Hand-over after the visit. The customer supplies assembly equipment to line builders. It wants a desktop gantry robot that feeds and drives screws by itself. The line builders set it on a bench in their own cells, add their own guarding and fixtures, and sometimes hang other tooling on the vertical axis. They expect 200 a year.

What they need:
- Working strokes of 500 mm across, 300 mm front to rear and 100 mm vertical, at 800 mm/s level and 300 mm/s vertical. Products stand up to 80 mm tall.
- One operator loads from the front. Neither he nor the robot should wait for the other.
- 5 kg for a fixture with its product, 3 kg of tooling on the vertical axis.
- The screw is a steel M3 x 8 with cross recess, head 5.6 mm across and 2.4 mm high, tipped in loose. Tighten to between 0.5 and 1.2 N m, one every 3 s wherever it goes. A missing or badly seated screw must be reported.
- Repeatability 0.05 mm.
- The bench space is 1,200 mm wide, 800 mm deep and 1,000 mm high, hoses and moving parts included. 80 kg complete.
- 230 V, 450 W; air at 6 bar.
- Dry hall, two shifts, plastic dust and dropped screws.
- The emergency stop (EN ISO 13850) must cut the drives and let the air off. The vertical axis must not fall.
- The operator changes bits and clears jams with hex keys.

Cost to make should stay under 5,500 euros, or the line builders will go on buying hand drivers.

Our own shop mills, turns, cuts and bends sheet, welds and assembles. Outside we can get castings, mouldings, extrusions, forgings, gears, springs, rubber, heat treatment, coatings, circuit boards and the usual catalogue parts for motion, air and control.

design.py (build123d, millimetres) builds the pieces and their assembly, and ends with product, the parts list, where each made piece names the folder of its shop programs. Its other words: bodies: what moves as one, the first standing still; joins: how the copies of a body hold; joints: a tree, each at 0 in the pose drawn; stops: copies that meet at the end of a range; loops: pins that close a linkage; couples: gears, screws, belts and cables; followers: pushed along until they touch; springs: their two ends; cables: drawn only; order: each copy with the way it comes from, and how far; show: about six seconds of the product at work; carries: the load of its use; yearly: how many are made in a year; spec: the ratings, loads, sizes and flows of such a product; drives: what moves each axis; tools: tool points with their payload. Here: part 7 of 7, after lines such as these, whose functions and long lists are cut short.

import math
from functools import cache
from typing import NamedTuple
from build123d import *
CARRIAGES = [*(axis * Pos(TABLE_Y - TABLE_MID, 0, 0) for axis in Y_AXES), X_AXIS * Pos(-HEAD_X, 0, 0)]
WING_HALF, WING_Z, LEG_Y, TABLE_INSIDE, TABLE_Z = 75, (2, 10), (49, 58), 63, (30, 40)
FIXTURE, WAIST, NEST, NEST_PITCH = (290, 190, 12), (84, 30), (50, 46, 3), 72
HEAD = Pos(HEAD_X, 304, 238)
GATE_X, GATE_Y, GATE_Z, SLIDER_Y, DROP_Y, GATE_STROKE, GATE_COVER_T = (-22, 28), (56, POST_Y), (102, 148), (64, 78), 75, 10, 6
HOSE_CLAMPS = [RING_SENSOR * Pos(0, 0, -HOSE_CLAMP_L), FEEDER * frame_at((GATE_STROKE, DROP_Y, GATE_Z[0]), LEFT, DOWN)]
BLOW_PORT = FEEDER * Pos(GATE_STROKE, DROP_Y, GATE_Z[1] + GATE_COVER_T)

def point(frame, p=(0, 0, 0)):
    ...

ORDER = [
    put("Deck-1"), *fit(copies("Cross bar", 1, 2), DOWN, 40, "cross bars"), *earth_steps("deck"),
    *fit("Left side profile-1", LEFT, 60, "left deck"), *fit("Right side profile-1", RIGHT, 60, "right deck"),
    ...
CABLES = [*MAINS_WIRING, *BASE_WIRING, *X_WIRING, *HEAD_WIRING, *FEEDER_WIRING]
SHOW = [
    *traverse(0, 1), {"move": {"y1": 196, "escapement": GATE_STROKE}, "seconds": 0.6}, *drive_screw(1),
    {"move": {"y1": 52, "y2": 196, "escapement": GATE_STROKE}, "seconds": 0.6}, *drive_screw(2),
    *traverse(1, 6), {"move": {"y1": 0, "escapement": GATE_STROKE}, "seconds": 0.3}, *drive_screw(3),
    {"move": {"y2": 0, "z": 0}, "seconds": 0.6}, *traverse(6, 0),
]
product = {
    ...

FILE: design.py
    "tools": [{"on": "Nose-1", "at": point(HEAD), "payload_kg": 3},  # the rating of the Z slide, which the nose doesn't carry
              *({"on": f"Fixture-{k + 1}", "at": point(CARRIAGES[k], (0, 0, TABLE_Z[1] + FIXTURE[2])), "payload_kg": 5} for k in range(2))],
    # Rails
    #   230 V, 2.5 A: inlet with a T6.3 A fuse, filter, two-pole mains switch, logic supply; through two poles of the contactor the motor supply; 1.5 mm2.
    #   Earth: from the inlet to its own stud on the bottom panel, and from seven more to both supplies, front profile, deck, rear panel and both side profiles; 1.5 mm2.
    #     Columns and beam are bolted and dowelled to the side profiles on masked faces.
    #   36 V, 9.7 A: motor supply, four stepper drives, a pair of 1.5 mm2 each. Its capacitors stay on the rail, and with the drives' take the braking energy below 50 V.
    #   24 V, 4.5 A: logic supply; controller, relay coil, fan; through the relay's prompt contacts the base board's outputs and the feeder (2.8 A at stall),
    #     through its delayed contact the contactor's coil.
    #   30 V, 2.5 A: the driver supply on its own mains cord; through the contactor's other two poles the screwdriver.
    #   Air, 6 bar: shut-off, filter regulator, dump valve; by 5/2 valves the stroke and escapement cylinders.
    #   Air, 2 bar: 3/2 valve, blow regulator, blow port. Its needle valve is set so that a screw arrives at 8 m/s.
    # Loads and inputs
    #   Y1, Z, X and Y2 motors with their encoders: stepper drives 1 to 4 (5.6 A peak), one 7 mm hybrid cable each; X by the right column, Z by the chain.
    #   Z brake: output 1 of the base board, 2.4 mm lead by the chain. Screwdriver start: output 2, to the driver supply. Buzzer: output 6.
    #   Screwdriver: driver supply, contactor, 7 mm cable by the chain. Torque reached: from the driver supply to a controller input, 3 mm lead. Fan: logic supply, two wires.
    #   Four home sensors, two start buttons, pause button and the pendant socket: controller inputs; a 3 mm lead, two wires and a 5 mm lead.
    #   Bit up, bit down and depth (by the chain), escapement out: controller inputs, 2.6 mm leads. X, Y and the blow wait for bit up; torque without depth is a bad screw.
    #   Emergency stop: both channels of the safety relay, 4 mm lead. Reset button: the relay's reset loop, two wires, in series with the contactor's mirror contact (4 mm lead, with the coil).
    #     Stop button: both boards drop at once, so screwdriver and feeder stop, the brake closes and the air is let off. The relay's signal (3 mm lead) makes the controller
    #     brake the axes; 0.5 s later the contactor drops, and axes and screwdriver lose their power. The mains switch drops everything at once.
    #   Dump valve: on the feeder's supply plug. Blow, escapement and stroke valve, wheel motor, brush motor, vibrator: outputs 1 to 6 of the feeder's board, behind its own switch.
    #   Ring sensor: that board's sensor socket, 3 mm lead on the feed hose.
    "cables": CABLES,
    "order": ORDER,
    "show": SHOW,
    "carries": [{"on": [f"Fixture-{k}"], "newtons": 50} for k in (1, 2)],
    "spec": {
        "grams": 66000,
        "volts": 230,
        "watts": 450,
        "flows": [{"of": "air", "bar": 2, "in": point(BLOW_PORT, (0, 0, -5)), "out": point(HOSE_CLAMPS[1], (0, 0, 8)), "open": {"escapement": GATE_STROKE}, "bore": 4}],
    },
}
